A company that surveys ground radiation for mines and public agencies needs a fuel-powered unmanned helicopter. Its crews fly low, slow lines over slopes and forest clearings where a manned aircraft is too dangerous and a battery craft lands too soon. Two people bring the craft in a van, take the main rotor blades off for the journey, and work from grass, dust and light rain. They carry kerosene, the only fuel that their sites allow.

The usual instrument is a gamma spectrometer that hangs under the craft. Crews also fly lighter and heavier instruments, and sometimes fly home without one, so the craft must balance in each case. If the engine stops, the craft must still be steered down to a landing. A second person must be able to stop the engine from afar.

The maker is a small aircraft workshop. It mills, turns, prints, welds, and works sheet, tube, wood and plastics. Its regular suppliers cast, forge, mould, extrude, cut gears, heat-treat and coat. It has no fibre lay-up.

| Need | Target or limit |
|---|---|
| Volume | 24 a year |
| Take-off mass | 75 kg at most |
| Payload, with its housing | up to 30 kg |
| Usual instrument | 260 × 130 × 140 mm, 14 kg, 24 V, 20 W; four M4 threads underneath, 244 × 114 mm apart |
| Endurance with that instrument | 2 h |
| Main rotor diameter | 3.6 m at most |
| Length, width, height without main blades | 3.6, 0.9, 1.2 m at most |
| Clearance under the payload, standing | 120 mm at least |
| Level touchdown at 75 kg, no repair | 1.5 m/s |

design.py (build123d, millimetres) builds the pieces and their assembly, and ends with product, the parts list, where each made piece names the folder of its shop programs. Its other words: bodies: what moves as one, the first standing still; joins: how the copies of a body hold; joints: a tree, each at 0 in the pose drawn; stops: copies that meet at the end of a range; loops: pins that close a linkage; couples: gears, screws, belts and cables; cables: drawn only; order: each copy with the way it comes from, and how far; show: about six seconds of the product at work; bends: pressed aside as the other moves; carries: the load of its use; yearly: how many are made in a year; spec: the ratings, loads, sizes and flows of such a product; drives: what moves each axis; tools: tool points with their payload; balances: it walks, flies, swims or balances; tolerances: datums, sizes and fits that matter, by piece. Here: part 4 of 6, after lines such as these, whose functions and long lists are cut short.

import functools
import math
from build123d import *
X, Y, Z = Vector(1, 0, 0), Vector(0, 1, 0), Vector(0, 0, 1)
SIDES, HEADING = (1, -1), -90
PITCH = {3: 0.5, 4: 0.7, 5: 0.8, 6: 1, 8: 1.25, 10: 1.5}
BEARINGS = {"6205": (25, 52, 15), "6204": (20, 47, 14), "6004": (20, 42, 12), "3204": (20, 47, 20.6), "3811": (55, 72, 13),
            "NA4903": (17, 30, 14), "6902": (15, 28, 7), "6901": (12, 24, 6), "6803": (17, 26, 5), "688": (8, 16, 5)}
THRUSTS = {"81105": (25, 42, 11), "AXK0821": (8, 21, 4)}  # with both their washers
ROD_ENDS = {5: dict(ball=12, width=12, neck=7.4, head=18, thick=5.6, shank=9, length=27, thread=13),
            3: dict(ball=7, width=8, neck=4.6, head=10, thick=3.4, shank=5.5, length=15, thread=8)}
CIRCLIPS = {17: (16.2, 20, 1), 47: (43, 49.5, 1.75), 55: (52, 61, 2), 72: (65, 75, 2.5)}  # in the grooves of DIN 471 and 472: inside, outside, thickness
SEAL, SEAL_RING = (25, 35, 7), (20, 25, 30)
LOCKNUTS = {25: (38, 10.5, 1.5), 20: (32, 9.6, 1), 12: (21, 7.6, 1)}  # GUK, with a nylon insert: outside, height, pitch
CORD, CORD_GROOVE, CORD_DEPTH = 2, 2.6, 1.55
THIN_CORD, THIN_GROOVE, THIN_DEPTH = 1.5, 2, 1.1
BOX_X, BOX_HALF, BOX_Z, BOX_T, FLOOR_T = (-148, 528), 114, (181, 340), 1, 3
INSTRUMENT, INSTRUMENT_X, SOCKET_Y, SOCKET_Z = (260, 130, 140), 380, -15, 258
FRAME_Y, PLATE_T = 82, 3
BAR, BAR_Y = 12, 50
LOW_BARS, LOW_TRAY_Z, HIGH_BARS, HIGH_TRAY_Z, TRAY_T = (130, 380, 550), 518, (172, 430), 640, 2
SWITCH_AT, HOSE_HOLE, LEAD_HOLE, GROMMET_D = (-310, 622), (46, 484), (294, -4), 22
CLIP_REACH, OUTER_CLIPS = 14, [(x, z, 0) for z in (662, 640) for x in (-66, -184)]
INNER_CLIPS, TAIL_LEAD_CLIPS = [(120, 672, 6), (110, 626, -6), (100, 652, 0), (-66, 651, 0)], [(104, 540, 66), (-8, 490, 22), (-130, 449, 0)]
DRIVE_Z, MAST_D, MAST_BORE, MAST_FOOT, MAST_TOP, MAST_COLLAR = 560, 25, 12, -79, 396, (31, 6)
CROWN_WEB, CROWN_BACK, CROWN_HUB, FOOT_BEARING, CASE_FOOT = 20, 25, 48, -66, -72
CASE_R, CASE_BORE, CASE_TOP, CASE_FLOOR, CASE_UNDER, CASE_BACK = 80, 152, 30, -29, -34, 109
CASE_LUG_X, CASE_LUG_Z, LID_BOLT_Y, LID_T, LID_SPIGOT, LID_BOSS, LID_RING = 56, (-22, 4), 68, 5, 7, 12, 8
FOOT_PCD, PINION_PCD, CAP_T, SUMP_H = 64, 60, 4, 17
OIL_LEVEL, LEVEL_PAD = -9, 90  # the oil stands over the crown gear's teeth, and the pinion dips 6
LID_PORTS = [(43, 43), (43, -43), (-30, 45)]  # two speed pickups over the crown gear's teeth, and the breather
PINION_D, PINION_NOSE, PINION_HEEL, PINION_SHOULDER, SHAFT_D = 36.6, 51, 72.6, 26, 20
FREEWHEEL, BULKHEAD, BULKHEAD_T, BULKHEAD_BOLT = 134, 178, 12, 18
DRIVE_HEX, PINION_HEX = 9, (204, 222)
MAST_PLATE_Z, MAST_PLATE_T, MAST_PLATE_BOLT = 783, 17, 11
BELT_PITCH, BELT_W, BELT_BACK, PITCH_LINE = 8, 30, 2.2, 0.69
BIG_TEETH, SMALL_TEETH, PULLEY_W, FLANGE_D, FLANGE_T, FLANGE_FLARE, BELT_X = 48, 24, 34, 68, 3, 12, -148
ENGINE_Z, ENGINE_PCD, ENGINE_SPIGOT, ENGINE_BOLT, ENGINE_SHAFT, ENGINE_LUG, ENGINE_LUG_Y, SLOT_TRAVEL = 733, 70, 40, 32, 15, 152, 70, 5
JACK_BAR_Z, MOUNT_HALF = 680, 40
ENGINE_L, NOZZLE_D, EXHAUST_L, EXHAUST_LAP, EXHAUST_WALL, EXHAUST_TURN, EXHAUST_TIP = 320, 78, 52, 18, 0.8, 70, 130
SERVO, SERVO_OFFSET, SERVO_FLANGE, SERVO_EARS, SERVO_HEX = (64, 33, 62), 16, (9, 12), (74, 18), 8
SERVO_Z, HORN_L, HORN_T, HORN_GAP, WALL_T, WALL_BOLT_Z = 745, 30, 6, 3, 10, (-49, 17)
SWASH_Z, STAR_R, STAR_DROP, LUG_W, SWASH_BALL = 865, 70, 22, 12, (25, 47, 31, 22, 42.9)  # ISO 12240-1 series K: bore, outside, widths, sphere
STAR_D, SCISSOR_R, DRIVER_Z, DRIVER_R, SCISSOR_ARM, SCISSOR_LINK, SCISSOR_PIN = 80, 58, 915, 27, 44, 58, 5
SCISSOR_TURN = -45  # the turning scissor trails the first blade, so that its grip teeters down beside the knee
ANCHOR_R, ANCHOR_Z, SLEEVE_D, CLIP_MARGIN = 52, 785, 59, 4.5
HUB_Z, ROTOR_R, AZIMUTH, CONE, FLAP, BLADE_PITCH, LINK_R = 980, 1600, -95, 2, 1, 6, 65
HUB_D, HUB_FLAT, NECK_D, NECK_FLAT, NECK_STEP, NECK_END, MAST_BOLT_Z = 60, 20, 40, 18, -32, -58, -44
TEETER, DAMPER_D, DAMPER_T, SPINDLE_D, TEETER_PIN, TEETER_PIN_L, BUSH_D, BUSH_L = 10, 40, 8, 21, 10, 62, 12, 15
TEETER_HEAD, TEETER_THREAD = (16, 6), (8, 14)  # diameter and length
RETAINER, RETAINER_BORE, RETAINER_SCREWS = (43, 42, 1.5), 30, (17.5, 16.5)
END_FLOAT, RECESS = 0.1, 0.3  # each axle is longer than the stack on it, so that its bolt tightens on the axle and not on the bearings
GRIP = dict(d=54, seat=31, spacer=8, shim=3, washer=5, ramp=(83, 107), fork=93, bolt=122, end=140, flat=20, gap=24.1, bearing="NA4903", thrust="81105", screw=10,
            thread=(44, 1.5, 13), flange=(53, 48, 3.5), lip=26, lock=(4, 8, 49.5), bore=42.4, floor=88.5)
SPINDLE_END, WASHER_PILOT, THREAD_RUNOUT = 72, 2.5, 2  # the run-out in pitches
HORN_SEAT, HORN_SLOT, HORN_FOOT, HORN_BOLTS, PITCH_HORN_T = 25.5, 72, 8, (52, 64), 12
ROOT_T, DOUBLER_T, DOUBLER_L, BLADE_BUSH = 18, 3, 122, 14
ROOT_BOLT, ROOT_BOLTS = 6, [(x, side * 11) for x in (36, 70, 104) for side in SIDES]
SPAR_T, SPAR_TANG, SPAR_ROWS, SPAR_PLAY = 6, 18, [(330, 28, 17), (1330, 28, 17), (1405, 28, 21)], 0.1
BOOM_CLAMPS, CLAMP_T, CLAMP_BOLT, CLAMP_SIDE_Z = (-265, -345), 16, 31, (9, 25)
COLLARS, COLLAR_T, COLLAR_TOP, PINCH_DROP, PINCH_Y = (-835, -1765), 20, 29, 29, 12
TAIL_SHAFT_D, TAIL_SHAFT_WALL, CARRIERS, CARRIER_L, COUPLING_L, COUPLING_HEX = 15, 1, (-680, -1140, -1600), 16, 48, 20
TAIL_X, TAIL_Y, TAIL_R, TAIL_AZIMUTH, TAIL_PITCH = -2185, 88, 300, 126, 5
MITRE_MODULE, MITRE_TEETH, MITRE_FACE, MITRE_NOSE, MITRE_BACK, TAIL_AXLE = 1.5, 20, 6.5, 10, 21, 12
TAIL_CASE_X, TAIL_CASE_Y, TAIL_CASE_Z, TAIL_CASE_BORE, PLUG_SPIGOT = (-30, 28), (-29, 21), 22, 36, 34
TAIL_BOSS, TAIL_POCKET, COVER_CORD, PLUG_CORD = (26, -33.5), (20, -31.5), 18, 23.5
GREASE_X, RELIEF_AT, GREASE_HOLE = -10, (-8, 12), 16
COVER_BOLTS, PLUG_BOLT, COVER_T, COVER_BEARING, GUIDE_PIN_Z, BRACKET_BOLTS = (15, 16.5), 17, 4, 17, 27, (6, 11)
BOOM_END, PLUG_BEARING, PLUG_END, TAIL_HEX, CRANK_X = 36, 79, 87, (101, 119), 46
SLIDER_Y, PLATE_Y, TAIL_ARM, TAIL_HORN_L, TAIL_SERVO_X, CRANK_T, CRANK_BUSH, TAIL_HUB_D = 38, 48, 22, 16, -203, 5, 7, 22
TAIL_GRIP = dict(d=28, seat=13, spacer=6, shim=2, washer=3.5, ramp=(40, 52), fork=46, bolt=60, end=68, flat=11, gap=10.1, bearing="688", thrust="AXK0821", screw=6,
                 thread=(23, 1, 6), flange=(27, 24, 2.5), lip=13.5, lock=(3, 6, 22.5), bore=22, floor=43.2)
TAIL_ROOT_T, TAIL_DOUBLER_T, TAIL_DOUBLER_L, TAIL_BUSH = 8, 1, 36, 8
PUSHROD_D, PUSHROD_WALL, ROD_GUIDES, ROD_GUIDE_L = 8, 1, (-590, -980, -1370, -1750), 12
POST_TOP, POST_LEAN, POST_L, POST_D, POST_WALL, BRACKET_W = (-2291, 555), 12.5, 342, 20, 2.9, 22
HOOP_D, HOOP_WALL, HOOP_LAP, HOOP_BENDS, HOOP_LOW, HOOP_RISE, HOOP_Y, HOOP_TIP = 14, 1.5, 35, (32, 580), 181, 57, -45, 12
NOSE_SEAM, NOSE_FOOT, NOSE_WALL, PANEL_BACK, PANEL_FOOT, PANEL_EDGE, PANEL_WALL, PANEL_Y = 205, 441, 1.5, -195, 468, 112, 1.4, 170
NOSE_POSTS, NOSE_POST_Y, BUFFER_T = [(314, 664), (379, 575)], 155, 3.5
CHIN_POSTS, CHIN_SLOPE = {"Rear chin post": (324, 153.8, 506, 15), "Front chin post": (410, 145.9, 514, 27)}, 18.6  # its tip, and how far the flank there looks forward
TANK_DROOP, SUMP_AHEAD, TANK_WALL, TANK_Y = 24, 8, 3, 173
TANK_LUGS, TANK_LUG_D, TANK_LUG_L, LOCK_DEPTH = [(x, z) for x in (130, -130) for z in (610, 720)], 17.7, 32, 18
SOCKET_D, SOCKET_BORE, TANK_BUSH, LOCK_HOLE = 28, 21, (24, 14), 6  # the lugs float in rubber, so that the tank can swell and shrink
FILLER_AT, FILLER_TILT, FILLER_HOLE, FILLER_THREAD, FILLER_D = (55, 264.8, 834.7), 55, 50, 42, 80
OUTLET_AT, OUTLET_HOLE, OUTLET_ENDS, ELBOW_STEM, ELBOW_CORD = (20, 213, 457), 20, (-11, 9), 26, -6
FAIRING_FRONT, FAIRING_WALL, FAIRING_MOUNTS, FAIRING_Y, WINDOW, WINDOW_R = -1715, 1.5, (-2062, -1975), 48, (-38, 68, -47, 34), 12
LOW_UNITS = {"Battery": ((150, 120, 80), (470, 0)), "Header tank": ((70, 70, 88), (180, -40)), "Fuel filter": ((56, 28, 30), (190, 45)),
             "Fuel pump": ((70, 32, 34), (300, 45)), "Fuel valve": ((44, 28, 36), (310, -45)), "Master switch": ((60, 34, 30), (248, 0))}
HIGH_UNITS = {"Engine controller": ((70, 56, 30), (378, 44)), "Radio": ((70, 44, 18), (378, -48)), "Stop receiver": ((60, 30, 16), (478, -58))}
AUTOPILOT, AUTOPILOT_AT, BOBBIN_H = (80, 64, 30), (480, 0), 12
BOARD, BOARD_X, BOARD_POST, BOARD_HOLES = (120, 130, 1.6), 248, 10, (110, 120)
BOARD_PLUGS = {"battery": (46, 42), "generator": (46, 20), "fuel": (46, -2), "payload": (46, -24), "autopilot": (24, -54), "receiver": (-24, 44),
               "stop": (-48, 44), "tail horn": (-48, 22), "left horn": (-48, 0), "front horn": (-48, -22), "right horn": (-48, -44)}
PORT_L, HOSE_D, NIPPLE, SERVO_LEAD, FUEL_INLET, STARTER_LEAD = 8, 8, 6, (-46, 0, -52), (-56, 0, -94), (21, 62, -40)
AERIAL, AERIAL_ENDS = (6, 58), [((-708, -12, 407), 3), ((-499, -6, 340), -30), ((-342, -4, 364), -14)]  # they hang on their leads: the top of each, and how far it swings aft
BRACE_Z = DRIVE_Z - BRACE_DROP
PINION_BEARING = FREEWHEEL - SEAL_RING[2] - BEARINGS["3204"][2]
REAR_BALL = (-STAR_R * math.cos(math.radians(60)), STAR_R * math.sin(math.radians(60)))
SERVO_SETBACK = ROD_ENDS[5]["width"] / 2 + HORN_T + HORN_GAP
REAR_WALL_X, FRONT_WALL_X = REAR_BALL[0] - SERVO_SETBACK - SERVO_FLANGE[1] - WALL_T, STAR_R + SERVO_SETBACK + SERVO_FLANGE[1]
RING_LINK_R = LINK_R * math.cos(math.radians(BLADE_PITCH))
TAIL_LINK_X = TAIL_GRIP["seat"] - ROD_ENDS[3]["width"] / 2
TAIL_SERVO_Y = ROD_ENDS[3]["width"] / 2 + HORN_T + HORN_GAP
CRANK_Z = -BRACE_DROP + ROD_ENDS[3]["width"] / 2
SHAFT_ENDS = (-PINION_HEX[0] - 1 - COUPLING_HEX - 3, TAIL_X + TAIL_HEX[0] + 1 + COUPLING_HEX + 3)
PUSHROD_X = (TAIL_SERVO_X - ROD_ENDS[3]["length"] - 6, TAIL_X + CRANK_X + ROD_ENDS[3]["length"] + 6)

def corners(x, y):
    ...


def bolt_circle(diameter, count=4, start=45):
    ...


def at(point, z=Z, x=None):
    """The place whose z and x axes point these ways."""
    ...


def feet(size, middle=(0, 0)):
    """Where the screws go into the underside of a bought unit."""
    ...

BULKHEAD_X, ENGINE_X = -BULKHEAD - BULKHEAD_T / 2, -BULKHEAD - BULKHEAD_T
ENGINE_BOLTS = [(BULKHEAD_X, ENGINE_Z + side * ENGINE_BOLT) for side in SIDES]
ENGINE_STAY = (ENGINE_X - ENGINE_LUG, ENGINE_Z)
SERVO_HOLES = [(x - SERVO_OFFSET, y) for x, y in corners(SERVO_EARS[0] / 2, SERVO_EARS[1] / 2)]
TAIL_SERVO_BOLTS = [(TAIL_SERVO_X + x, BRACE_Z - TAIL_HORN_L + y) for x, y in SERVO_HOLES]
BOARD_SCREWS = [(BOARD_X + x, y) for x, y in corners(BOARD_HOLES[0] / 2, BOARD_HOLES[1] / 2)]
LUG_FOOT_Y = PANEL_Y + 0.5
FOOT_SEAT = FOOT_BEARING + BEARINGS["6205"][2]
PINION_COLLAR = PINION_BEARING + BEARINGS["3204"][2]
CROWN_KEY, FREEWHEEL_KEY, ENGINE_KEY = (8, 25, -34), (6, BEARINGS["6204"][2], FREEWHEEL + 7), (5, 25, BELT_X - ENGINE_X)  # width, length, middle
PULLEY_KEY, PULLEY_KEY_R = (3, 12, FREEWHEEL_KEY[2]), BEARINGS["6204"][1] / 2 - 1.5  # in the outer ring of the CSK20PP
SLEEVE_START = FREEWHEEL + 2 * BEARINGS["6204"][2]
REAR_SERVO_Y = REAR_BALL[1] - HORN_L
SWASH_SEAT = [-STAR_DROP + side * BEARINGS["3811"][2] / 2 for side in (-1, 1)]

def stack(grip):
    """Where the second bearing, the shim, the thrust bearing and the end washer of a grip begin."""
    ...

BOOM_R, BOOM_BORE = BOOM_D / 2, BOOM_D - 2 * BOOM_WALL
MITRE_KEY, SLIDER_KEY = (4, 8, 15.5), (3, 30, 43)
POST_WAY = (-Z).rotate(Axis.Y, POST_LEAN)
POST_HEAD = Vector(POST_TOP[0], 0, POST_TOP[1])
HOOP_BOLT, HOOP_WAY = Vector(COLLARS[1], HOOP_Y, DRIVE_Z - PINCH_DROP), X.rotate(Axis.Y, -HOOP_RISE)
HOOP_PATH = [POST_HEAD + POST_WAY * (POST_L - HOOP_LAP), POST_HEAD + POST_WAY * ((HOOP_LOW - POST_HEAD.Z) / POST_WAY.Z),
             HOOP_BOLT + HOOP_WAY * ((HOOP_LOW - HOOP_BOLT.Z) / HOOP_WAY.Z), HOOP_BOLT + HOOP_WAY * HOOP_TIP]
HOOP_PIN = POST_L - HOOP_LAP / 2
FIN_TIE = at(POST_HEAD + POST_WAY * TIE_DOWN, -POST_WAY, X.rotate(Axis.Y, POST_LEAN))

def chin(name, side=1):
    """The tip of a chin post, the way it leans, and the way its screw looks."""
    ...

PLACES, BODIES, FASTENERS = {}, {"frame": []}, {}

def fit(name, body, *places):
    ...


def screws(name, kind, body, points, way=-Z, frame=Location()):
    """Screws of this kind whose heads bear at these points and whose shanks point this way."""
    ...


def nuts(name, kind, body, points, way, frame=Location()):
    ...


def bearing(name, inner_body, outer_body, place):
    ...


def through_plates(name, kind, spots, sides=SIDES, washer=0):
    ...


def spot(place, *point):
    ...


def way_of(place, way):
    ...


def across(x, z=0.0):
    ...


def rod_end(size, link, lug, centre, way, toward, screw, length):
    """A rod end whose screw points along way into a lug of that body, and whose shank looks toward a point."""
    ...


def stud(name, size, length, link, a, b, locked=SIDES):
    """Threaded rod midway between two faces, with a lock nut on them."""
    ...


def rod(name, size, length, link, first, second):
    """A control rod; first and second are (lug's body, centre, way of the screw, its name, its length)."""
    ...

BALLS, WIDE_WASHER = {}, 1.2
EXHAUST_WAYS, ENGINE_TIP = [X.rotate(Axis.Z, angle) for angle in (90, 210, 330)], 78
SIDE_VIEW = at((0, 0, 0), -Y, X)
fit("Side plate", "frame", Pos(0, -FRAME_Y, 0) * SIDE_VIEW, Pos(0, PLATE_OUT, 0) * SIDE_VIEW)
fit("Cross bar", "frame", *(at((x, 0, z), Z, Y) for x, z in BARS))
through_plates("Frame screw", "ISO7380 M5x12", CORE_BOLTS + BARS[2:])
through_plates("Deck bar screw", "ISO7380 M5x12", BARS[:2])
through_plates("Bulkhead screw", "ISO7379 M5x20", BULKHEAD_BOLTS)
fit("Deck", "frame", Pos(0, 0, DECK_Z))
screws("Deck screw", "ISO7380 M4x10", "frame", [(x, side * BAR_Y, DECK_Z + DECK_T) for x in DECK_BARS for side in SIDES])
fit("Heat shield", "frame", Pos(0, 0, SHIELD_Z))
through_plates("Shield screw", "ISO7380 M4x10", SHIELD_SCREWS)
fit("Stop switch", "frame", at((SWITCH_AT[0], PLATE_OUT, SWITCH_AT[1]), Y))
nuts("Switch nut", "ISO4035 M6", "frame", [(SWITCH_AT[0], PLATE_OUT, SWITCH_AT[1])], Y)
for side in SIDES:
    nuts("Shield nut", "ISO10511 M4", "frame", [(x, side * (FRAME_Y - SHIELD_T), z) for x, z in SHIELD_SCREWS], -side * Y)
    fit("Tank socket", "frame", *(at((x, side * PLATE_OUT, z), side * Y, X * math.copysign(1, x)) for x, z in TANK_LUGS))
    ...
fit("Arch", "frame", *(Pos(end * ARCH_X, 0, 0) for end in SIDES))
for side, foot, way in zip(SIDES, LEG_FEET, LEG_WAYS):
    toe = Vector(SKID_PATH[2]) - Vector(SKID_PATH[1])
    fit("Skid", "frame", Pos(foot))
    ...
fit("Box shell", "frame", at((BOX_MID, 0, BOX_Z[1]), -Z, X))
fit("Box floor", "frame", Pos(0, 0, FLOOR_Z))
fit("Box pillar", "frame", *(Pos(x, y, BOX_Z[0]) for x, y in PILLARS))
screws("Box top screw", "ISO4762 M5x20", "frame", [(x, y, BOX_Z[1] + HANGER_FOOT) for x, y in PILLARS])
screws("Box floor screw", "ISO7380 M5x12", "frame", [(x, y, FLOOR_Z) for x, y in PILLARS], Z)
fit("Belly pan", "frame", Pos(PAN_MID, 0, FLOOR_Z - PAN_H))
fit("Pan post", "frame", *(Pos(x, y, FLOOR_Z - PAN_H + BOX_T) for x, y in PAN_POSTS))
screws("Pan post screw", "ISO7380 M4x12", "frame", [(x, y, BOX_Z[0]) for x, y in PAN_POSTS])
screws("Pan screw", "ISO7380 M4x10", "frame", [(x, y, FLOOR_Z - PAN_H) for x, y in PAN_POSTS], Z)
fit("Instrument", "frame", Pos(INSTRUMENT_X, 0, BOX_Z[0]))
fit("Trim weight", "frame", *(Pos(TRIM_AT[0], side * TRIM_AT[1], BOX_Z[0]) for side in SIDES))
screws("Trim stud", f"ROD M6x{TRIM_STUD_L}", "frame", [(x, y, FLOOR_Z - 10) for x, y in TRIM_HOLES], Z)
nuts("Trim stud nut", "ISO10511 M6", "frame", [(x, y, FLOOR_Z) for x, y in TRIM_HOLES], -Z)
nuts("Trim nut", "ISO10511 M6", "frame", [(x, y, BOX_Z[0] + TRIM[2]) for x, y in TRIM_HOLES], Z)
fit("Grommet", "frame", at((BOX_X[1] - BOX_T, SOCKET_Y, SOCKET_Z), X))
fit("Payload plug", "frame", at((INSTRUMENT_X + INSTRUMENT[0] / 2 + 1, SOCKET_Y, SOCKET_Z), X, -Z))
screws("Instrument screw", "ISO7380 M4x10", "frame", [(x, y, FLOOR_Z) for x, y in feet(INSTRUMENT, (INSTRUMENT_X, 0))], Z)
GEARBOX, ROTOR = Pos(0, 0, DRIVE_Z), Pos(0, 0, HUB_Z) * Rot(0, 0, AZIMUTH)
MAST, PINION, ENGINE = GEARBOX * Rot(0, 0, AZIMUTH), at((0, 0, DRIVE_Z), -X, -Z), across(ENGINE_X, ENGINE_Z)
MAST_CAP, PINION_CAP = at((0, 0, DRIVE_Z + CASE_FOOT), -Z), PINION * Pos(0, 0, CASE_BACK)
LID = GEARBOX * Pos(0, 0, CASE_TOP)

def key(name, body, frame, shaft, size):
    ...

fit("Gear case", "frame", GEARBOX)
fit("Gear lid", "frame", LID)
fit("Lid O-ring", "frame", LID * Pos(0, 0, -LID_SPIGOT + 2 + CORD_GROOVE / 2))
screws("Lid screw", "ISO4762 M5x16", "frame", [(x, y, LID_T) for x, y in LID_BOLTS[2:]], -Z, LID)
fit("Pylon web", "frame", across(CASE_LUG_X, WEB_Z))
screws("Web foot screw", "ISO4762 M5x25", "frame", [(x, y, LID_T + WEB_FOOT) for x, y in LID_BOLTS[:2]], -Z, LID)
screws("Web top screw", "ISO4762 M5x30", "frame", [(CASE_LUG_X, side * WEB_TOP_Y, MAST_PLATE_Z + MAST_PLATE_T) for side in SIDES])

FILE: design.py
fit("Shaft seal", "frame", LID * Pos(0, 0, LID_BOSS - SEAL[2]), PINION_CAP * Pos(0, 0, 11 - SEAL[2]))
fit("Speed pickup", "frame", *(LID * Pos(x, y, LID_T) for x, y in LID_PORTS[:2]))
fit("Breather", "frame", LID * Pos(*LID_PORTS[2], LID_T))
fit("Mast cap", "frame", MAST_CAP)
fit("Mast cap O-ring", "frame", MAST_CAP * Pos(0, 0, CASE_FOOT - FOOT_BEARING + 1.6 + CORD_GROOVE / 2))
fit("Drain plug", "frame", MAST_CAP * Pos(0, 0, SUMP_H))
fit("Level plug", "frame", GEARBOX * at((LEVEL_PAD, 0, OIL_LEVEL), X))
fit("Pinion cap", "frame", PINION_CAP)
fit("Pinion cap O-ring", "frame", PINION_CAP * Pos(0, 0, PINION_COLLAR - CASE_BACK + 1 + CORD_GROOVE / 2))
for name, frame, circle in (("Mast cap screw", MAST_CAP, FOOT_PCD), ("Pinion cap screw", PINION_CAP, PINION_PCD)):
    screws(name, "ISO4762 M4x12", "frame", [(x, y, CAP_T) for x, y in bolt_circle(circle)], -Z, frame)
fit("Mast", "rotor", MAST)
fit("Crown gear", "rotor", MAST * Rot(180, 0, 0))
for turn in (0, 180):
    key("Crown key", "rotor", MAST * Rot(0, 0, turn), MAST_D, CROWN_KEY)
fit("Mesh shim", "rotor", MAST * Pos(0, 0, FOOT_SEAT))
fit("Mast locknut", "rotor", MAST * at((0, 0, FOOT_BEARING), -Z))
for z in (DRIVE_Z + FOOT_BEARING, MAST_PLATE_Z + MAST_PLATE_T - BEARINGS["6205"][2]):
    bearing("Mast bearing", "rotor", "frame", Pos(0, 0, z))
fit("Mast plate", "frame", at((0, 0, MAST_PLATE_Z), Z, Y))
fit("Pinion shaft", "pinion", PINION)
fit("Pinion", "pinion", PINION)
fit("Pinion shim", "pinion", PINION * Pos(0, 0, PINION_HEEL))
bearing("Pinion bearing", "pinion", "frame", PINION * Pos(0, 0, PINION_BEARING))
fit("Seal ring", "pinion", PINION * Pos(0, 0, PINION_COLLAR))
key("Freewheel key", "pinion", PINION, SHAFT_D, FREEWHEEL_KEY)
fit("Freewheel", "pinion", PINION * Pos(0, 0, FREEWHEEL))
fit("Pulley key", "pinion", PINION * Pos(PULLEY_KEY_R, 0, PULLEY_KEY[2]))
fit("Pulley bearing", "pinion", PINION * Pos(0, 0, FREEWHEEL + BEARINGS["6204"][2]))
fit("Big pulley", "pinion", PINION * Pos(0, 0, -BELT_X - PULLEY_W / 2))
fit("Shaft sleeve", "pinion", PINION * Pos(0, 0, SLEEVE_START))
bearing("Bulkhead bearing", "pinion", "frame", PINION * Pos(0, 0, BULKHEAD))
fit("Bulkhead", "frame", across(ENGINE_X, DRIVE_Z))
fit("Pinion locknut", "pinion", PINION * Pos(0, 0, BULKHEAD + BULKHEAD_T))

# Engine and belt
PULLEY = ENGINE * Pos(0, 0, BELT_X - ENGINE_X - PULLEY_W / 2)
fit("Engine", "frame", ENGINE)
fit("Engine shaft", "engine shaft", ENGINE)
fit("Engine mount", "frame", ENGINE)
screws("Engine screw", "ISO4762 M6x20", "frame", [(x, y, BULKHEAD_T) for x, y in bolt_circle(ENGINE_PCD)], -Z, ENGINE)
through_plates("Tension screw", "ISO4762 M5x14", ENGINE_BOLTS, washer=1)
through_plates("Stay screw", "ISO4762 M5x25", [ENGINE_STAY], washer=1)
screws("Jack screw", "ISO4026 M4x25", "frame", [(BULKHEAD_X, side * BAR_Y, ENGINE_Z - MOUNT_HALF - 25) for side in SIDES], Z)
nuts("Jack nut", "ISO4035 M4", "frame", [(BULKHEAD_X, side * BAR_Y, JACK_BAR_Z - BAR / 2) for side in SIDES], -Z)
fit("Stay spacer", "frame", *(at((ENGINE_STAY[0], side * ENGINE_LUG_Y, ENGINE_Z), side * Y) for side in SIDES))
fit("Exhaust", "frame", ENGINE * Pos(0, 0, -ENGINE_L + EXHAUST_LAP) * Rot(0, 180, 0))
fit("Exhaust tip", "frame", PLACES["Exhaust"][0] * Pos(0, 0, EXHAUST_L) * Rot(0, -EXHAUST_TURN, 0))
for way in EXHAUST_WAYS:
    fit("Exhaust screw", "frame", ENGINE * at(way * (NOZZLE_D / 2 + 1) + Z * (EXHAUST_LAP / 2 - ENGINE_L), way, Z))
fit("Lock wire", "frame", ENGINE * Pos(0, 0, EXHAUST_LAP / 2 - ENGINE_L))
key("Engine key", "engine shaft", ENGINE, ENGINE_SHAFT, ENGINE_KEY)
fit("Small pulley", "engine shaft", PULLEY)
fit("Pulley flange", "engine shaft", PULLEY * Rot(180, 0, 0), PULLEY * Pos(0, 0, PULLEY_W))
fit("Pulley washer", "engine shaft", PULLEY * Pos(0, 0, PULLEY_W + FLANGE_T))
nuts("Pulley nut", "ISO10511 M10", "engine shaft", [(0, 0, PULLEY_W + FLANGE_T + 2)], Z, PULLEY)
fit("Belt", "frame", across(BELT_X - BELT_W / 2, DRIVE_Z))

# Servos: its horn's body, its place, and the way its horn points
SERVOS = [("front horn", at((STAR_R + SERVO_SETBACK, HORN_L, SERVO_Z), -X, Z), -Y),
          *((f"{name} horn", at((REAR_BALL[0] - SERVO_SETBACK, side * REAR_SERVO_Y, SERVO_Z), X, Z), side * Y) for name, side in (("left", 1), ("right", -1))),
          ("tail horn", at((TAIL_SERVO_X, TAIL_SERVO_Y, BRACE_Z - TAIL_HORN_L), -Y, X), Z)]
fit("Rear servo wall", "frame", across(REAR_WALL_X, SERVO_Z))
fit("Front servo wall", "frame", across(FRONT_WALL_X, SERVO_Z))
for body, place, way in SERVOS:
    shaft = at(place.position, way_of(place, Z), way)
    fit("Servo", "frame", place)
    fit("Servo output", body, shaft)
    fit("Tail horn" if body == "tail horn" else "Servo horn", body, shaft * Pos(0, 0, HORN_GAP))
    fit("Horn washer", body, shaft * Pos(0, 0, HORN_GAP + HORN_T))
    screws("Horn screw", "ISO7380 M4x8", body, [(0, 0, HORN_GAP + HORN_T + WIDE_WASHER)], -Z, shaft)
    screws("Servo screw", "ISO4762 M4x12", "frame", [(x, y, -SERVO_FLANGE[0]) for x, y in SERVO_HOLES], -Z, place)

fit("Servo post", "frame", *(at((x, FRAME_Y, z), -Y) for x, z in TAIL_SERVO_BOLTS))
through_plates("Servo post screw", "ISO7380 M4x12", TAIL_SERVO_BOLTS, sides=[1])

# Swashplate and scissor
SWASH = Pos(0, 0, SWASH_Z)
RING = SWASH * Rot(0, 0, AZIMUTH)
DRIVER = ROTOR * Pos(0, 0, DRIVER_Z - HUB_Z) * Rot(0, 0, SCISSOR_TURN)
fit("Swash ball", "swash ball", SWASH)
fit("Swash socket", "swash ring", SWASH)
fit("Ball circlip", "swash ring", RING * Pos(0, 0, SWASH_BALL[3] / 2))
fit("Swash star", "swash star", SWASH)
bearing("Swash bearing", "swash ring", "swash star", SWASH * Pos(0, 0, SWASH_SEAT[0]))
fit("Star circlip", "swash star", SWASH * Pos(0, 0, SWASH_SEAT[1]))
fit("Swash ring", "swash ring", RING)
fit("Ring circlip", "swash ring", RING * Pos(0, 0, SWASH_SEAT[0] - CIRCLIPS[55][2]))
for horn, place, way in SERVOS[:3]:
    low = spot(place, 0, 0, SERVO_SETBACK) + way * HORN_L
    high = Vector(low.X, low.Y, SWASH_Z - STAR_DROP)
    rod("Servo stud", 5, 65, horn.replace("horn", "rod"), (horn, low, -way_of(place, Z), "Horn ball screw", 20), ("swash star", high, way_of(place, Z), "Star screw", 25))
fit("Scissor driver", "rotor", DRIVER)
screws("Driver screw", "ISO4762 M4x18", "rotor", [(-22, 9, 0)], -Y, DRIVER)
SCISSORS = {}
for name, root, lug, pivot, ball, axis, screw_way in (
        ("turning", "rotor", "swash ring", spot(DRIVER, DRIVER_R, 0, 0), spot(RING * Rot(0, 0, SCISSOR_TURN), SCISSOR_R, 0, 0), way_of(DRIVER, Y), -way_of(DRIVER, X)),
        ("fixed", "frame", "swash star", Vector(REAR_WALL_X + WALL_T / 2, 0, ANCHOR_Z), spot(SWASH, -ANCHOR_R, 0, -STAR_DROP), Y, Y)):
    span, arm, link = ball - pivot, f"{name} scissor arm", f"{name} scissor link"
    arm_way = span.normalized().rotate(Axis((0, 0, 0), axis), -math.degrees(math.acos((SCISSOR_ARM ** 2 + span.length ** 2 - SCISSOR_LINK ** 2) / (2 * SCISSOR_ARM * span.length))))
    knee = pivot + arm_way * SCISSOR_ARM
    link_way, SCISSORS[name] = (ball - knee).normalized(), (root, lug, pivot, knee, ball, axis)
    fit("Scissor arm", arm, at(pivot, arm_way.cross(axis), arm_way))
    fit("Scissor link", link, at(knee, axis, link_way))
    for body, centre in ((root, pivot), (link, knee)):
        fit("Scissor pin", body, at(centre - axis * 11, axis, Z))
    rod_end(5, link, lug, ball, screw_way, knee, "Scissor screw", 20)
    stud("Scissor stud", 5, 25, link, ball - link_way * (ROD_ENDS[5]["length"] + 6), ball - link_way * ROD_ENDS[5]["length"])

# Main and tail rotors
ALONG_BLADE = at((0, 0, 0), X, Y)
TAIL_CENTRE, TAIL_WAY = Vector(TAIL_X, 0, DRIVE_Z), X.rotate(Axis.Y, -TAIL_AZIMUTH)
TAIL_ROTOR = at(TAIL_CENTRE + Y * TAIL_Y, -Y, TAIL_WAY)
SPINDLE = ROTOR * Rot(0, -FLAP, 0)
GRIPS = [SPINDLE * Rot(0, 0, turn) * Rot(BLADE_PITCH, 0, 0) for turn in (0, 180)]
TAIL_GRIPS = [TAIL_ROTOR * Rot(0, 0, turn) * Rot(TAIL_PITCH, 0, 0) for turn in (0, 180)]


def grip_stack(name, grip, body, axle, frame):
    """From the hub outward: the cartridge with its two radial bearings and their spacer, then shim, thrust bearing and end washer. The grip goes over them."""
    (second, shim, thrust, end), (size, length, along) = stack(grip), grip["lock"]
    fit(name, body, frame)
    fit(f"{name} cartridge", body, frame)
    screws(f"{name} lock screw", f"ISO4026 M{size}x{length}", body, [(-grip["d"] / 2, 0, along)], X, frame)
    for start in (grip["seat"], second):
        bearing(f"{name} bearing", axle, body, frame * Pos(0, 0, start))
    fit(f"{name} spacer", body, frame * Pos(0, 0, second - grip["spacer"]))
    fit(f"{name} shim", body, frame * Pos(0, 0, shim))
    fit(f"{name} thrust cage", body, frame * Pos(0, 0, thrust))
    fit(f"{name} thrust race", axle, frame * Pos(0, 0, thrust + 0.7 * THRUSTS[grip["thrust"]][2] + END_FLOAT))
    fit(f"{name} washer", axle, frame * Pos(0, 0, end))


fit("Hub", "rotor", ROTOR)
screws("Mast bolt", "ISO4762 M8x50", "rotor", [(NECK_FLAT, 0, MAST_BOLT_Z)], -X, ROTOR)
fit("Mast washer", "rotor", ROTOR * at((-NECK_FLAT, 0, MAST_BOLT_Z), -X))
nuts("Mast nut", "ISO10511 M8", "rotor", [(-NECK_FLAT - 1.6, 0, MAST_BOLT_Z)], -X, ROTOR)
fit("Spindle", "spindle", SPINDLE * at((0, 0, 0), X, Z))
fit("Teeter pin", "spindle", ROTOR * at((0, 0, 0), Y))
fit("Teeter washer", "spindle", ROTOR * at((0, TEETER_PIN_L / 2, 0), Y))
nuts("Teeter nut", f"ISO10511 M{TEETER_THREAD[0]}", "spindle", [(0, TEETER_PIN_L / 2 + 1.6, 0)], Y, ROTOR)
for k, (grip, tail_grip) in enumerate(zip(GRIPS, TAIL_GRIPS), 1):
    half, root, body = ROTOR * Rot(0, 0, 180 * (k - 1)), grip * Pos(GRIP["bolt"], 0, 0) * Rot(0, -CONE, 0), f"grip {k}"
    fit("Teeter bush", "rotor", half * at((0, SPINDLE_D / 2 + 0.05, 0), Y))
    fit("Damper", "rotor", half * at((HUB_FLAT - DAMPER_T, 0, 0), X))
    fit("Damper retainer", "rotor", half * at((HUB_FLAT, 0, 0), X, Y))
    screws("Retainer screw", "ISO7380 M3x8", "rotor", [(HUB_FLAT + RETAINER[2], y, z) for y, z in corners(*RETAINER_SCREWS)], -X, half)
    grip_stack("Grip", GRIP, body, "spindle", grip * ALONG_BLADE)
    fit("Grip sleeve", "spindle", grip * ALONG_BLADE * Pos(0, 0, stack(GRIP)[0] - GRIP["spacer"]))
    screws("Spindle bolt", "ISO4762 M10x20", "spindle", [(SPINDLE_END + GRIP["washer"], 0, 0)], -X, grip)
    fit("Pitch horn", body, grip)
    screws("Pitch horn screw", "ISO4762 M4x12", body, [(r, HORN_SEAT + HORN_FOOT, 0) for r in HORN_BOLTS], -Y, grip)
    fit("Main blade", body, root)
    fit("Blade underside", body, root)
    fit("Nose weight", body, root * Pos(0, 0, -SPAR_T / 2))
    fit("Root doubler", body, root * Pos(0, 0, ROOT_T / 2), root * Pos(0, 0, -ROOT_T / 2 - DOUBLER_T))
    fit("Blade bush", body, root * Pos(0, 0, -ROOT_T / 2 - DOUBLER_T))
    screws("Root bolt", "ISO7380 M6x35", body, [(x, y, ROOT_T / 2 + DOUBLER_T) for x, y in ROOT_BOLTS], -Z, root)
    nuts("Root nut", "ISO10511 M6", body, [(x, y, -ROOT_T / 2 - DOUBLER_T) for x, y in ROOT_BOLTS], -Z, root)
    screws("Blade bolt", "ISO4762 M10x60", body, [(0, 0, GRIP["flat"])], -Z, root)
    fit("Blade washer", body, root * at((0, 0, -GRIP["flat"]), -Z))
    nuts("Blade nut", "ISO10511 M10", body, [(0, 0, -GRIP["flat"] - 2)], -Z, root)
    rod("Pitch stud", 5, 90, f"pitch link {k}", (body, spot(grip, 0, LINK_R, 0), way_of(grip, X), "Pitch ball screw", 25),
        ("swash ring", spot(half, 0, RING_LINK_R, SWASH_Z - HUB_Z), -way_of(half, Y), "Ring screw", 25))
    half, root, body = TAIL_ROTOR * Rot(0, 0, 180 * (k - 1)), tail_grip * Pos(TAIL_GRIP["bolt"], 0, 0), f"tail grip {k}"
    grip_stack("Tail grip", TAIL_GRIP, body, "tail rotor", tail_grip * ALONG_BLADE)
    screws("Tail grip screw", "ISO4762 M4x12", "tail rotor", [(stack(TAIL_GRIP)[3] + TAIL_GRIP["washer"], 0, 0)], -X, tail_grip)
    fit("Tail blade", body, root)
    fit("Tail doubler", body, root * Pos(0, 0, TAIL_ROOT_T / 2), root * Pos(0, 0, -TAIL_ROOT_T / 2 - TAIL_DOUBLER_T))
    fit("Tail blade bush", body, root * Pos(0, 0, -TAIL_ROOT_T / 2 - TAIL_DOUBLER_T))
    screws("Tail blade bolt", "ISO4762 M6x35", body, [(0, 0, -TAIL_GRIP["flat"])], Z, root)
    fit("Tail blade washer", body, root * Pos(0, 0, TAIL_GRIP["flat"]))
    nuts("Tail blade nut", "ISO10511 M6", body, [(0, 0, TAIL_GRIP["flat"] + 1.6)], Z, root)
    rod("Tail stud", 3, 20, f"tail link {k}", (body, spot(tail_grip, TAIL_LINK_X, TAIL_ARM, 0), way_of(half, X), "Tail ball screw", 14),
        ("slider", spot(half, TAIL_LINK_X, TAIL_ARM, TAIL_Y - PLATE_Y), -way_of(half, X), "Slider screw", 14))

# Boom and tail drive
BOOM, TAIL_BOX, INPUT, OUTPUT = across(0, DRIVE_Z), at(TAIL_CENTRE, Y, X), at(TAIL_CENTRE, X, -Z), at(TAIL_CENTRE, Y, TAIL_WAY)
PLUG, CRANK = across(TAIL_X, DRIVE_Z), Pos(TAIL_CENTRE + Vector(CRANK_X, SLIDER_Y, CRANK_Z))
fit("Boom", "frame", BOOM)
fit("Brace", "frame", across(0, BRACE_Z))
for x in BOOM_CLAMPS:
    fit("Boom block", "frame", across(x, DRIVE_Z))
    fit("Boom cap", "frame", across(x, DRIVE_Z))
    screws("Boom clamp screw", "ISO4762 M6x30", "frame", [(x, side * CLAMP_BOLT, DRIVE_Z - 18) for side in SIDES], Z)
fit("Collar", "frame", *(across(x, DRIVE_Z) for x in COLLARS))
screws("Collar screw", "ISO4762 M5x25", "frame", [(COLLARS[0], -PINCH_Y, DRIVE_Z - PINCH_DROP)], Y)
fit("Satellite aerial", "frame", Pos(COLLARS[0], 0, DRIVE_Z + COLLAR_TOP))
fit("Tail shaft", "pinion", at((0, 0, DRIVE_Z), X, -Z))
for end, way in zip(SHAFT_ENDS, (-X, X)):
    coupling = at(Vector(end, 0, DRIVE_Z) - way * (COUPLING_HEX + 3), way, -Z)
    fit("Coupling", "pinion", coupling)
    fit("Coupling pin", "pinion", coupling * at((0, -10, COUPLING_HEX + 16), Y))
screws("Coupling screw", "ISO4026 M4x4", "pinion", [(0, (DRIVE_HEX - 0.1) / 2 + 4, COUPLING_HEX / 2)], -Y, PLACES["Coupling"][0])
for x in CARRIERS:
    fit("Bearing carrier", "frame", across(x - CARRIER_L / 2, DRIVE_Z))
    fit("Carrier O-ring", "frame", *(across(x + side * (CARRIER_L / 2 - 2.5 - CORD_GROOVE / 2), DRIVE_Z) for side in SIDES))
    bearing("Boom bearing", "pinion", "frame", across(x - BEARINGS["6902"][2] / 2, DRIVE_Z))
fit("Tail case", "frame", TAIL_BOX)
fit("Grease nipple", "frame", TAIL_BOX * at((GREASE_X, -TAIL_CASE_Z, 0), -Y))
fit("Relief valve", "frame", TAIL_BOX * at((RELIEF_AT[0], -TAIL_CASE_Z, RELIEF_AT[1]), -Y))
fit("Tail cover", "frame", TAIL_BOX)
fit("Tail cover O-ring", "frame", TAIL_BOX * Pos(0, 0, COVER_CORD + THIN_GROOVE / 2))
screws("Tail cover screw", "ISO4762 M3x10", "frame", [(x, y, TAIL_CASE_Y[1] + COVER_T) for x, y in corners(*COVER_BOLTS)], -Z, TAIL_BOX)
fit("Tail plug", "frame", PLUG)
fit("Tail plug O-ring", "frame", PLUG * Pos(0, 0, PLUG_CORD + THIN_GROOVE / 2))
screws("Tail plug screw", "ISO4762 M3x10", "frame", [(x, y, TAIL_CASE_X[1] + CAP_T) for x, y in corners(PLUG_BOLT, PLUG_BOLT)], -Z, PLUG)
fit("Input shaft", "pinion", INPUT)
fit("Output shaft", "tail rotor", OUTPUT)
for body, frame in (("pinion", INPUT), ("tail rotor", OUTPUT * Rot(180, 0, 0))):
    fit("Mitre gear", body, frame)
    key("Mitre key", body, frame, TAIL_AXLE, MITRE_KEY)
    bearing("Tail box bearing", body, "frame", frame * Pos(0, 0, MITRE_BACK))
bearing("Tail box bearing", "pinion", "frame", INPUT * Pos(0, 0, PLUG_BEARING))
bearing("Tail box bearing", "tail rotor", "frame", OUTPUT * Pos(0, 0, COVER_BEARING))
fit("Input spacer", "pinion", INPUT * Pos(0, 0, MITRE_BACK + BEARINGS["6901"][2]))
fit("Nut spacer", "pinion", INPUT * Pos(0, 0, PLUG_BEARING + BEARINGS["6901"][2]))
fit("Input locknut", "pinion", INPUT * Pos(0, 0, PLUG_BEARING + BEARINGS["6901"][2] + 4))
fit("Output washer", "tail rotor", OUTPUT * Pos(0, 0, -MITRE_BACK - BEARINGS["6901"][2] - WIDE_WASHER))
screws("Output screw", "ISO7380 M4x8", "tail rotor", [(0, 0, -MITRE_BACK - BEARINGS["6901"][2] - WIDE_WASHER)], Z, OUTPUT)
key("Slider key", "tail rotor", OUTPUT, TAIL_AXLE, SLIDER_KEY)
fit("Tail hub", "tail rotor", TAIL_ROTOR * ALONG_BLADE)
fit("Tail hub pin", "tail rotor", TAIL_ROTOR * at((0, -10, 0), Y))

# Tail pitch control
fit("Pitch slider", "slider", OUTPUT)
bearing("Slider bearing", "slider", "pitch ring", TAIL_BOX * Pos(0, 0, SLIDER_Y - BEARINGS["6803"][2] / 2))
fit("Slider circlip", "slider", OUTPUT * Pos(0, 0, SLIDER_Y - BEARINGS["6803"][2] / 2 - CIRCLIPS[17][2]))
fit("Pitch ring", "pitch ring", TAIL_BOX * Pos(0, 0, SLIDER_Y))
fit("Guide pin", "pitch ring", TAIL_BOX * at((0, -GUIDE_PIN_Z, SLIDER_Y + 4), -Z))
fit("Crank pin", "pitch ring", TAIL_BOX * at((0, 17, SLIDER_Y), Y))
fit("Crank bracket", "frame", across(TAIL_X + CRANK_X, DRIVE_Z))
for way in (Z, -Y):
    screws("Boom end screw", "ISO7380 M4x12", "frame", [TAIL_CENTRE + X * CRANK_X + way * (BOOM_R + 3.5)], -way)
fit("Bellcrank", "bellcrank", CRANK)
fit("Crank bush", "frame", CRANK * Pos(0, 0, -0.1))
fit("Crank washer", "frame", CRANK * Pos(0, 0, -0.1 - 0.8))
screws("Crank screw", "ISO7380 M4x14", "frame", [(0, 0, -0.1 - 0.8)], Z, CRANK)
PUSH_BALLS = [Vector(TAIL_SERVO_X, 0, BRACE_Z), Vector(TAIL_X + CRANK_X, 0, BRACE_Z)]
BALLS["pushrod"] = ("tail horn", PUSH_BALLS[0], "bellcrank", PUSH_BALLS[1])
fit("Pushrod", "pushrod", across(0, BRACE_Z))
fit("Rod guide", "pushrod", *(across(x - ROD_GUIDE_L / 2, BRACE_Z) for x in ROD_GUIDES))
for x, way, lug, ball, screw_way in zip(PUSHROD_X, (X, -X), ("tail horn", "bellcrank"), PUSH_BALLS, (Y, Z)):
    fit("Pushrod end", "pushrod", at((x, 0, BRACE_Z), way))
    rod_end(3, "pushrod", lug, ball, screw_way, ball - way, "Pushrod screw", 14)
    stud("Pushrod stud", 3, 16, "pushrod", Vector(x, 0, BRACE_Z) + way * 3, ball - way * ROD_ENDS[3]["length"], locked=[-1])

# Guard and fairing
fit("Guard bracket", "frame", Pos(TAIL_CENTRE) * SIDE_VIEW)
screws("Bracket screw", "ISO4762 M4x14", "frame", [TAIL_CENTRE + Vector(TAIL_CASE_X[0] - 6, y, z) for y, z in corners(*BRACKET_BOLTS)], X)
for name in ("Guard post", "Post plug"):
    fit(name, "frame", at(POST_HEAD, POST_WAY, Y))
screws("Post screw", "ISO7380 M6x20", "frame", [POST_HEAD - POST_WAY * 10], POST_WAY)
fit("Guard hoop", "frame", Location())
fit("Hoop plug", "frame", at(HOOP_PATH[-1], HOOP_WAY, Y))
fit("Hoop pin", "frame", at(POST_HEAD + POST_WAY * HOOP_PIN - Y * POST_D / 2, Y))
fit("Hoop spacer", "frame", at(HOOP_BOLT + Y * HOOP_D / 2, Y))
screws("Hoop screw", "ISO4762 M5x65", "frame", [HOOP_BOLT - Y * HOOP_D / 2], Y)
fit("Fin tie", "frame", FIN_TIE)
fit("Fairing mount", "frame", *(across(x, DRIVE_Z) for x in FAIRING_MOUNTS))

# Shells and tanks
for side, hand in zip(SIDES, ("Left", "Right")):
    for name in ("fairing", "nose", "panel", "tank"):
        fit(f"{hand} {name}", "frame", Location())
    fit("Fairing washer", "frame", *(at((x, side * (FAIRING_Y - 0.2), DRIVE_Z), side * Y) for x in FAIRING_MOUNTS))
    screws("Fairing screw", "ISO7380 M3x10", "frame", [(x, side * (FAIRING_Y + 1.3), DRIVE_Z) for x in FAIRING_MOUNTS], -side * Y)
    fit("Nose buffer", "frame", *(at((x, side * NOSE_POST_Y, z), side * Y) for x, z in NOSE_POSTS))
    fit("Nose washer", "frame", *(at((x, side * (NOSE_POST_Y + BUFFER_T + NOSE_WALL - 0.5), z), side * Y) for x, z in NOSE_POSTS))
    screws("Nose screw", "ISO7380 M4x16", "frame", [(x, side * (NOSE_POST_Y + 2 * BUFFER_T + NOSE_WALL - 0.5), z) for x, z in NOSE_POSTS], -side * Y)
    for tip, _, way in (chin(name, side) for name in CHIN_POSTS):
        fit("Chin washer", "frame", at(tip + way * NOSE_WALL, way))
        screws("Chin screw", "ISO7380 M3x8", "frame", [tip + way * (NOSE_WALL + 1.5)], -way)
    for x, z in TANK_LUGS:
        way = X * math.copysign(1, x)
        fit("Tank lug", "frame", at((x, side * (TANK_Y - 0.1), z), -side * Y, X))
        fit("Tank bush", "frame", at((x, side * (LUG_FOOT_Y - TANK_BUSH[1]), z), side * Y))
        screws("Tank lock screw", "ISO4762 M4x30", "frame", [Vector(x, side * (PANEL_Y - LOCK_DEPTH), z) + way * SOCKET_D / 2], -way)
    filler, outlet = at((FILLER_AT[0], side * FILLER_AT[1], FILLER_AT[2]), Z.rotate(Axis.X, -side * FILLER_TILT), X), at((OUTLET_AT[0], side * OUTLET_AT[1], OUTLET_AT[2]), -Z, -side * Y)
    fit("Filler boss", "frame", filler)
    fit("Filler seal", "frame", filler * Pos(0, 0, 3.9))
    fit("Filler neck", "frame", filler)
    fit("Filler cap", "frame", filler * Pos(0, 0, 16))
    fit("Outlet boss", "frame", outlet)
    fit("Outlet seal", "frame", outlet * Pos(0, 0, OUTLET_ENDS[1] + ELBOW_CORD + THIN_GROOVE / 2))
    fit("Hose elbow", "frame", outlet * Pos(0, 0, OUTLET_ENDS[1]))
    fit("Outlet nut", "frame", outlet * at((0, 0, OUTLET_ENDS[0]), -Z))

# Fuel system and electrics
HIGH_TOP = HIGH_TRAY_Z + TRAY_T
BOARD_Z = HIGH_TOP + BOARD_POST
for tray, bars, z, units in (("Low", LOW_BARS, LOW_TRAY_Z, LOW_UNITS), ("High", HIGH_BARS, HIGH_TRAY_Z, HIGH_UNITS)):
    fit(f"{tray} tray", "frame", Pos(0, 0, z))
    screws(f"{tray} tray screw", "ISO7380 M4x10", "frame", [(x, side * BAR_Y, z + TRAY_T) for x in bars for side in SIDES])
    for name, (size, middle) in units.items():
        fit(name, "frame", Pos(*middle, z + TRAY_T))
        screws(f"{tray} unit screw", "ISO7380 M4x8", "frame", [(x, y, z) for x, y in feet(size, middle)], Z)
fit("Wire aerial", "frame", *(at(top, (-Z).rotate(Axis.Y, swing)) for top, swing in AERIAL_ENDS))
fit("Tray grommet", "frame", Pos(*LEAD_HOLE, LOW_TRAY_Z))
fit("Isolator", "frame", *(Pos(x, y, HIGH_TOP) for x, y in feet(AUTOPILOT, AUTOPILOT_AT)))
screws("Isolator screw", "ISO7380 M4x8", "frame", [(x, y, HIGH_TRAY_Z) for x, y in feet(AUTOPILOT, AUTOPILOT_AT)], Z)
fit("Autopilot", "frame", Pos(*AUTOPILOT_AT, HIGH_TOP + BOBBIN_H))
fit("Power board", "frame", Pos(BOARD_X, 0, BOARD_Z))
fit("Board standoff", "frame", *(Pos(x, y, HIGH_TOP) for x, y in BOARD_SCREWS))
screws("Standoff screw", "ISO7380 M3x6", "frame", [(x, y, HIGH_TRAY_Z) for x, y in BOARD_SCREWS], Z)
screws("Board screw", "ISO7380 M3x6", "frame", [(x, y, BOARD_Z + BOARD[2]) for x, y in BOARD_SCREWS])


# ---------------------------------------------------------------- cables and hoses

# The sockets and nipples of each unit: place on it, way, diameter
PORTS = {"Battery": [((-75, 30, 62), -X, 14)], "Master switch": [((15, 0, 30), Z, 12), ((-15, 0, 30), Z, 12)], "Stop receiver": [((-18, 0, 16), Z, 8)],
         "Header tank": [((-35, 18, 70), -X, 6), ((-35, -18, 70), -X, 6), ((-15, 35, 70), Y, 6)],
         "Fuel filter": [((-15, 0, 30), Z, 6), ((28, 0, 14), X, 6)],
         "Fuel pump": [((-35, 0, 14), -X, 6), ((35, 0, 14), X, 6), ((20, 0, 34), Z, 7)],
         "Fuel valve": [((22, 0, 14), X, 6), ((-22, 0, 14), -X, 6), ((8, 0, 36), Z, 7)],
         "Engine controller": [((0, 16, 30), Z, 12), ((-22, -2, 30), Z, 12), ((-22, -18, 30), Z, 10), ((-12, -28, 16), -Y, 7), ((6, -28, 16), -Y, 7), ((18, -16, 30), Z, 7)],
         "Radio": [((22, 10, 18), Z, 8), *(((-22, y, 18), Z, 6.4) for y in (-14, -6, 2))],
         "Autopilot": [((-26, -8, 30), Z, 10), ((-26, 18, 30), Z, 7), ((-26, -22, 30), Z, 8), *(((4, y, 30), Z, 6.4) for y in (14, -14, 0))],
         "Instrument": [((INSTRUMENT[0] / 2, SOCKET_Y, SOCKET_Z - BOX_Z[0]), X, 12)]}


def world(vector):
    return list(Vector(vector).rotate(Axis.Z, HEADING))


def port(unit, k):
    place, way, _ = PORTS[unit][k]
    return spot(PLACES[unit][0], *place) + way * PORT_L, way


def plug(name):
    return Vector(BOARD_X + BOARD_PLUGS[name][0], BOARD_PLUGS[name][1], BOARD_Z + BOARD[2]), Z


def end_of(name, k, *point, way=Z):
    return spot(PLACES[name][k], *point), way_of(PLACES[name][k], way)

def cable(d, start, through, end, finish="black rubber"):
    """start and end are a terminal and the way out of it; through are points, and clips with the way through them."""
    points = [start[0], *(Vector(*stop) if len(stop) == 3 else stop[0] for stop in through), end[0]]
    ways = [((b - a).normalized() + (c - b).normalized()).normalized() for a, b, c in zip(points, points[1:], points[2:])]
    ways = [start[1], *(way if len(stop) == 3 else stop[1] * math.copysign(1, way.dot(stop[1])) for way, stop in zip(ways, through)), -end[1]]
    return {"d": d, "finish": finish, "through": [["frame", world(p), world(w)] for p, w in zip(points, ways)]}


def clips(side, *spots, aside=(0, 0)):
    """The eyes of these clips on one plate; leads that share them lie aside."""
    places = [next(place for place in PLACES["Cable clip"] if (place.position - Vector(x, side * FRAME_Y, z)).length < 2 * PLATE_T) for x, z, _ in spots]
    return [(spot(place, 0, aside[0], CLIP_REACH + aside[1]), way_of(place, X)) for place in places]


def hose(start, through, end):
    return cable(HOSE_D, start, through, end, "#c9a227 plastic")


def servo_lead(k, *through):
    return cable(4, plug(SERVOS[k][0]), through, end_of("Servo", k, *SERVO_LEAD, way=-X))


def past_belt(k):
    """The way aft of the three radio leads and the satellite lead, which are one bundle."""
    u, v = ((0, -2.9), (0, 0), (0, 2.9), (2.8, 0))[k]
    loose = lambda *points: [(x, y + v, z + u) for x, y, z in points]
    return [*clips(-1, INNER_CLIPS[0], aside=(-u, v)), *loose((40, -72, 668), (-10, -88, 651)), *clips(-1, *OUTER_CLIPS[2:], aside=(u, -v)), *loose((-216, -88, 630), (-236, -66, 612))]


def wire_aerial(k, *hanging):
    y = -70 + 4 * k
    return cable(3, port("Radio", k + 1), [(340, y + 4, 690), (190, y, 690), *past_belt(k), (-246, y + 10, 545), (-300, y + 20, 500), *hanging], end_of("Wire aerial", k, 0, 0, 0, way=-Z))


# ---------------------------------------------------------------- the lists of the product

def named(*names):
    """Every copy of these pieces; a name with a number is that copy alone."""
    return [copy for name in names for copy in ([f"{name}-{k + 1}" for k in range(len(PLACES[name]))] if name in PLACES else [name])]


def place_of(copy):
    name, k = copy.rsplit("-", 1)
    return PLACES[name][int(k) - 1]


def joined(kind, *pairs):
    """Shares the first piece's copies out over those of the second."""
    return [[copy, named(b)[k * len(named(b)) // len(named(a))], kind] for a, b in pairs for k, copy in enumerate(named(a))]


def made(material, finish, *names, **more):
    return {name: {"folder": name.lower().replace(" ", "_"), "material": material, "finish": finish, **more} for name in names}


def bought(what, *names, **more):
    return {name: {"bought": what, **more} for name in names}


def unit(what, name, grams, finish="black plastic", material="aluminium 6061-T6", **more):
    return bought(what, name, grams=grams, finish=finish, material=material, **more)


def rubber(what, *names, compound="EPDM"):
    return bought(what, *names, finish="black rubber", material=f"rubber {compound}")


def rings(what, name, **more):
    return bought(what, f"{name} inner ring", f"{name} outer ring", **more)


def thread(d, start, way, length, male=False, pitch=None):
    return {"male": male, "d": d, "pitch": pitch or PITCH[d], "from": list(Vector(start)), "to": list(Vector(start) + way * length)}


def underside(size):
    return [thread(4, (x, y, 0), Z, 8) for x, y in feet(size)]


def shanked(name, plain, head="socket"):
    """A bolt that is plain where it bears and is sheared."""
    size, length = map(int, FASTENERS[name].split(" M")[1].split("x"))
    return bought(f"shanked {head} bolt M{size}x{length} {12.9 if head == 'socket' else 10.9}, plain for {plain}", name, finish="blackened steel", material="alloy steel 42CrMo4",
                  threads=[thread(size, (0, 0, -length), Z, length - plain, True)])


def grip_thread(grip, male):
    size, pitch, length = grip["thread"]
    relief = 1.6 * pitch if male else 0
    return [thread(size, (0, 0, grip["seat"] + relief), Z, length - relief if male else length + THREAD_RUNOUT * pitch, male, pitch)]


def locknut(size, what, name, grams):
    return unit(what, name, grams, "blackened steel", "steel C45", threads=[thread(size, (0, 0, 0), Z, LOCKNUTS[size][1], pitch=LOCKNUTS[size][2])])


def fitting(what, name, grams, d, length, pitch=1, finish="brass", material="brass C360"):
    return unit(what, name, grams, finish, material, threads=[thread(d, (0, 0, 0), -Z, length, True, pitch)])


BLACK, SILVER, WHITE = "black anodised", "aluminium", "#f2f2f0 plastic"
STEEL = dict(finish="steel", material="bearing steel 100Cr6")
GEAR = dict(finish="blackened steel", material="case-hardening steel 16MnCr5")
UNITS = {name: size for name, (size, _) in {**LOW_UNITS, **HIGH_UNITS}.items()} | {"Autopilot": AUTOPILOT, "Instrument": INSTRUMENT}
ENGINE_NAME, SERVO_NAME = "turboshaft engine 12 kW at 8550 rpm with reduction gear and starter-generator 26 V 400 W", "brushless servo 24 V 48 W, 7 N m, with contactless encoder"
PIECES = {
    **made("aluminium 6061-T6", SILVER, "Skid", "Skid stub", "Tail shaft", "Pushrod", "Pushrod end", "Pan post", "Box pillar", "Gear case", "Gear lid", "Mast cap", "Pinion cap",
           "Stay spacer", "Bearing carrier", "Post plug", "Fairing mount", "Nose post", *CHIN_POSTS, "Tank socket", "Servo post", "Cross bar", "Tail case", "Tail cover", "Tail plug",
           "Bulkhead", "Engine mount", "Mast plate", "Pylon web", "Rear servo wall", "Front servo wall", "Boom block", "Grip spacer", "Tail grip spacer", "Pulley flange"),
    **made("aluminium 6061-T6", SILVER, "Filler neck", threads=[thread(FILLER_THREAD, (0, 0, -8), Z, 10.5, True, 2), thread(48, (0, 0, 17), Z, 13, True, 2)]),
    **made("aluminium 6061-T6", "#9a9c9e paint", "Boom"),
    **made("aluminium 6061-T6", BLACK, "Saddle", "Cross saddle", "Rail shoe", "Hanger", "Hanger cap", "Brace", "Boom cap", "Collar", "Crank bracket", "Guard post",
           "Hoop spacer", "Hoop plug"),
    **made("aluminium 6061-T4", BLACK, "Guard hoop"),
    **made("aluminium 7075-T6", BLACK, "Side plate", "Rail", "Hub", "Pitch horn", "Swash star", "Swash ring", "Scissor driver", "Scissor link", "Servo horn", "Tail horn",
           "Pitch ring", "Bellcrank", "Guard bracket"),
    **made("aluminium 7075-T6", BLACK, "Grip", threads=grip_thread(GRIP, False)), **made("aluminium 7075-T6", BLACK, "Grip cartridge", threads=grip_thread(GRIP, True)),
    **made("aluminium 7075-T6", BLACK, "Tail grip", threads=grip_thread(TAIL_GRIP, False)), **made("alloy steel 42CrMo4", "blackened steel", "Tail grip cartridge", threads=grip_thread(TAIL_GRIP, True)),
    **made("aluminium 7075-T6", "#d9dadb paint", "Root doubler", "Tail doubler"),
    **made("aluminium 7075-T6", SILVER, "Big pulley", "Small pulley", "Arch"),
    **made("aluminium 5052-H32", "black paint", "Box shell"),
    **made("aluminium 5052-H32", SILVER, "Box floor", "Belly pan", "Low tray", "High tray"),
    **made("aluminium 5052-H32", "#f2f2f0 paint", "Deck"),
    **made("stainless steel 304", "stainless steel", "Heat shield", "Exhaust", "Exhaust tip", "Damper retainer"),
    **made("stainless steel 303", "stainless steel", "Blade bush", "Tail blade bush"),
    **made("alloy steel 42CrMo4", "blackened steel", "Mast", "Spindle", "Tail hub", "Input shaft", "Output shaft", "Coupling", "Grip shim", "Tail grip shim", "Grip washer", "Tail grip washer", "Pinion shaft", "Teeter pin"),
    **made("steel C45", "blackened steel", "Mesh shim", "Pinion shim", "Shaft sleeve", "Grip sleeve", "Input spacer", "Nut spacer", "Crank bush"),
    **made("phosphor bronze", "bronze", "Pitch slider"),
    **made("acetal (POM)", "black plastic", "Scissor arm"),
    **made("rubber NBR", "black rubber", "Damper"),
    **made("spruce", "#d9dadb paint", "Main blade", "Blade underside"),
    **made("structural steel S355", "#d9dadb paint", "Nose weight"),
    **made("mild steel S235", "dark grey paint", "Trim weight"),
    **made("phenolic laminate", "#d9dadb paint", "Tail blade"),
    **made("phenolic laminate", "#6b4423 plastic", "Rod guide"),
    **made("ASA", WHITE, "Left nose", "Right nose", "Left panel", "Right panel", "Left fairing", "Right fairing"),
    **made("HDPE", WHITE, "Left tank", "Right tank", "Tank lug", "Outlet boss"),
    **made("HDPE", WHITE, "Filler boss", threads=[thread(FILLER_THREAD, (0, 0, -12), Z, 13, pitch=2)]),
    **made("FR4", "green plastic", "Power board"),
    **{name: {"bought": kind, **({"finish": "blackened steel"} if kind.startswith(("ISO4762", "ISO7380")) else {})} for name, kind in FASTENERS.items()},
    **rings("BEARING 6205", "Mast bearing"), **rings("BEARING 6004", "Bulkhead bearing"), **rings("sealed ball bearing 688-2RS", "Tail grip bearing", grams=2, **STEEL),
    **rings("BEARING 6902", "Boom bearing"), **rings("BEARING 6803", "Slider bearing"), **bought("BEARING 6204", "Pulley bearing"),
    **rings("double-row angular contact ball bearing 3204", "Pinion bearing", **STEEL),
    **rings("double-row angular contact ball bearing 3811-2RS", "Swash bearing", grams=60, **STEEL),
    **rings("sealed needle roller bearing NA4903-2RS", "Grip bearing", grams=19, **STEEL), **rings("sealed ball bearing 6901-2RS", "Tail box bearing", grams=5, **STEEL),
    **bought("hardened and ground inner ring IR 20x25x30", "Seal ring", **STEEL),
    **bought("PTFE-lined plain bush 10x12x15", "Teeter bush", finish="steel", material="steel DC01"),
    **bought("cylindrical roller thrust bearing 81105", "Grip thrust cage", "Grip thrust race", grams=27, **STEEL),
    **bought("needle roller thrust bearing AXK0821 with two washers AS0821", "Tail grip thrust cage", "Tail grip thrust race", grams=3, **STEEL),
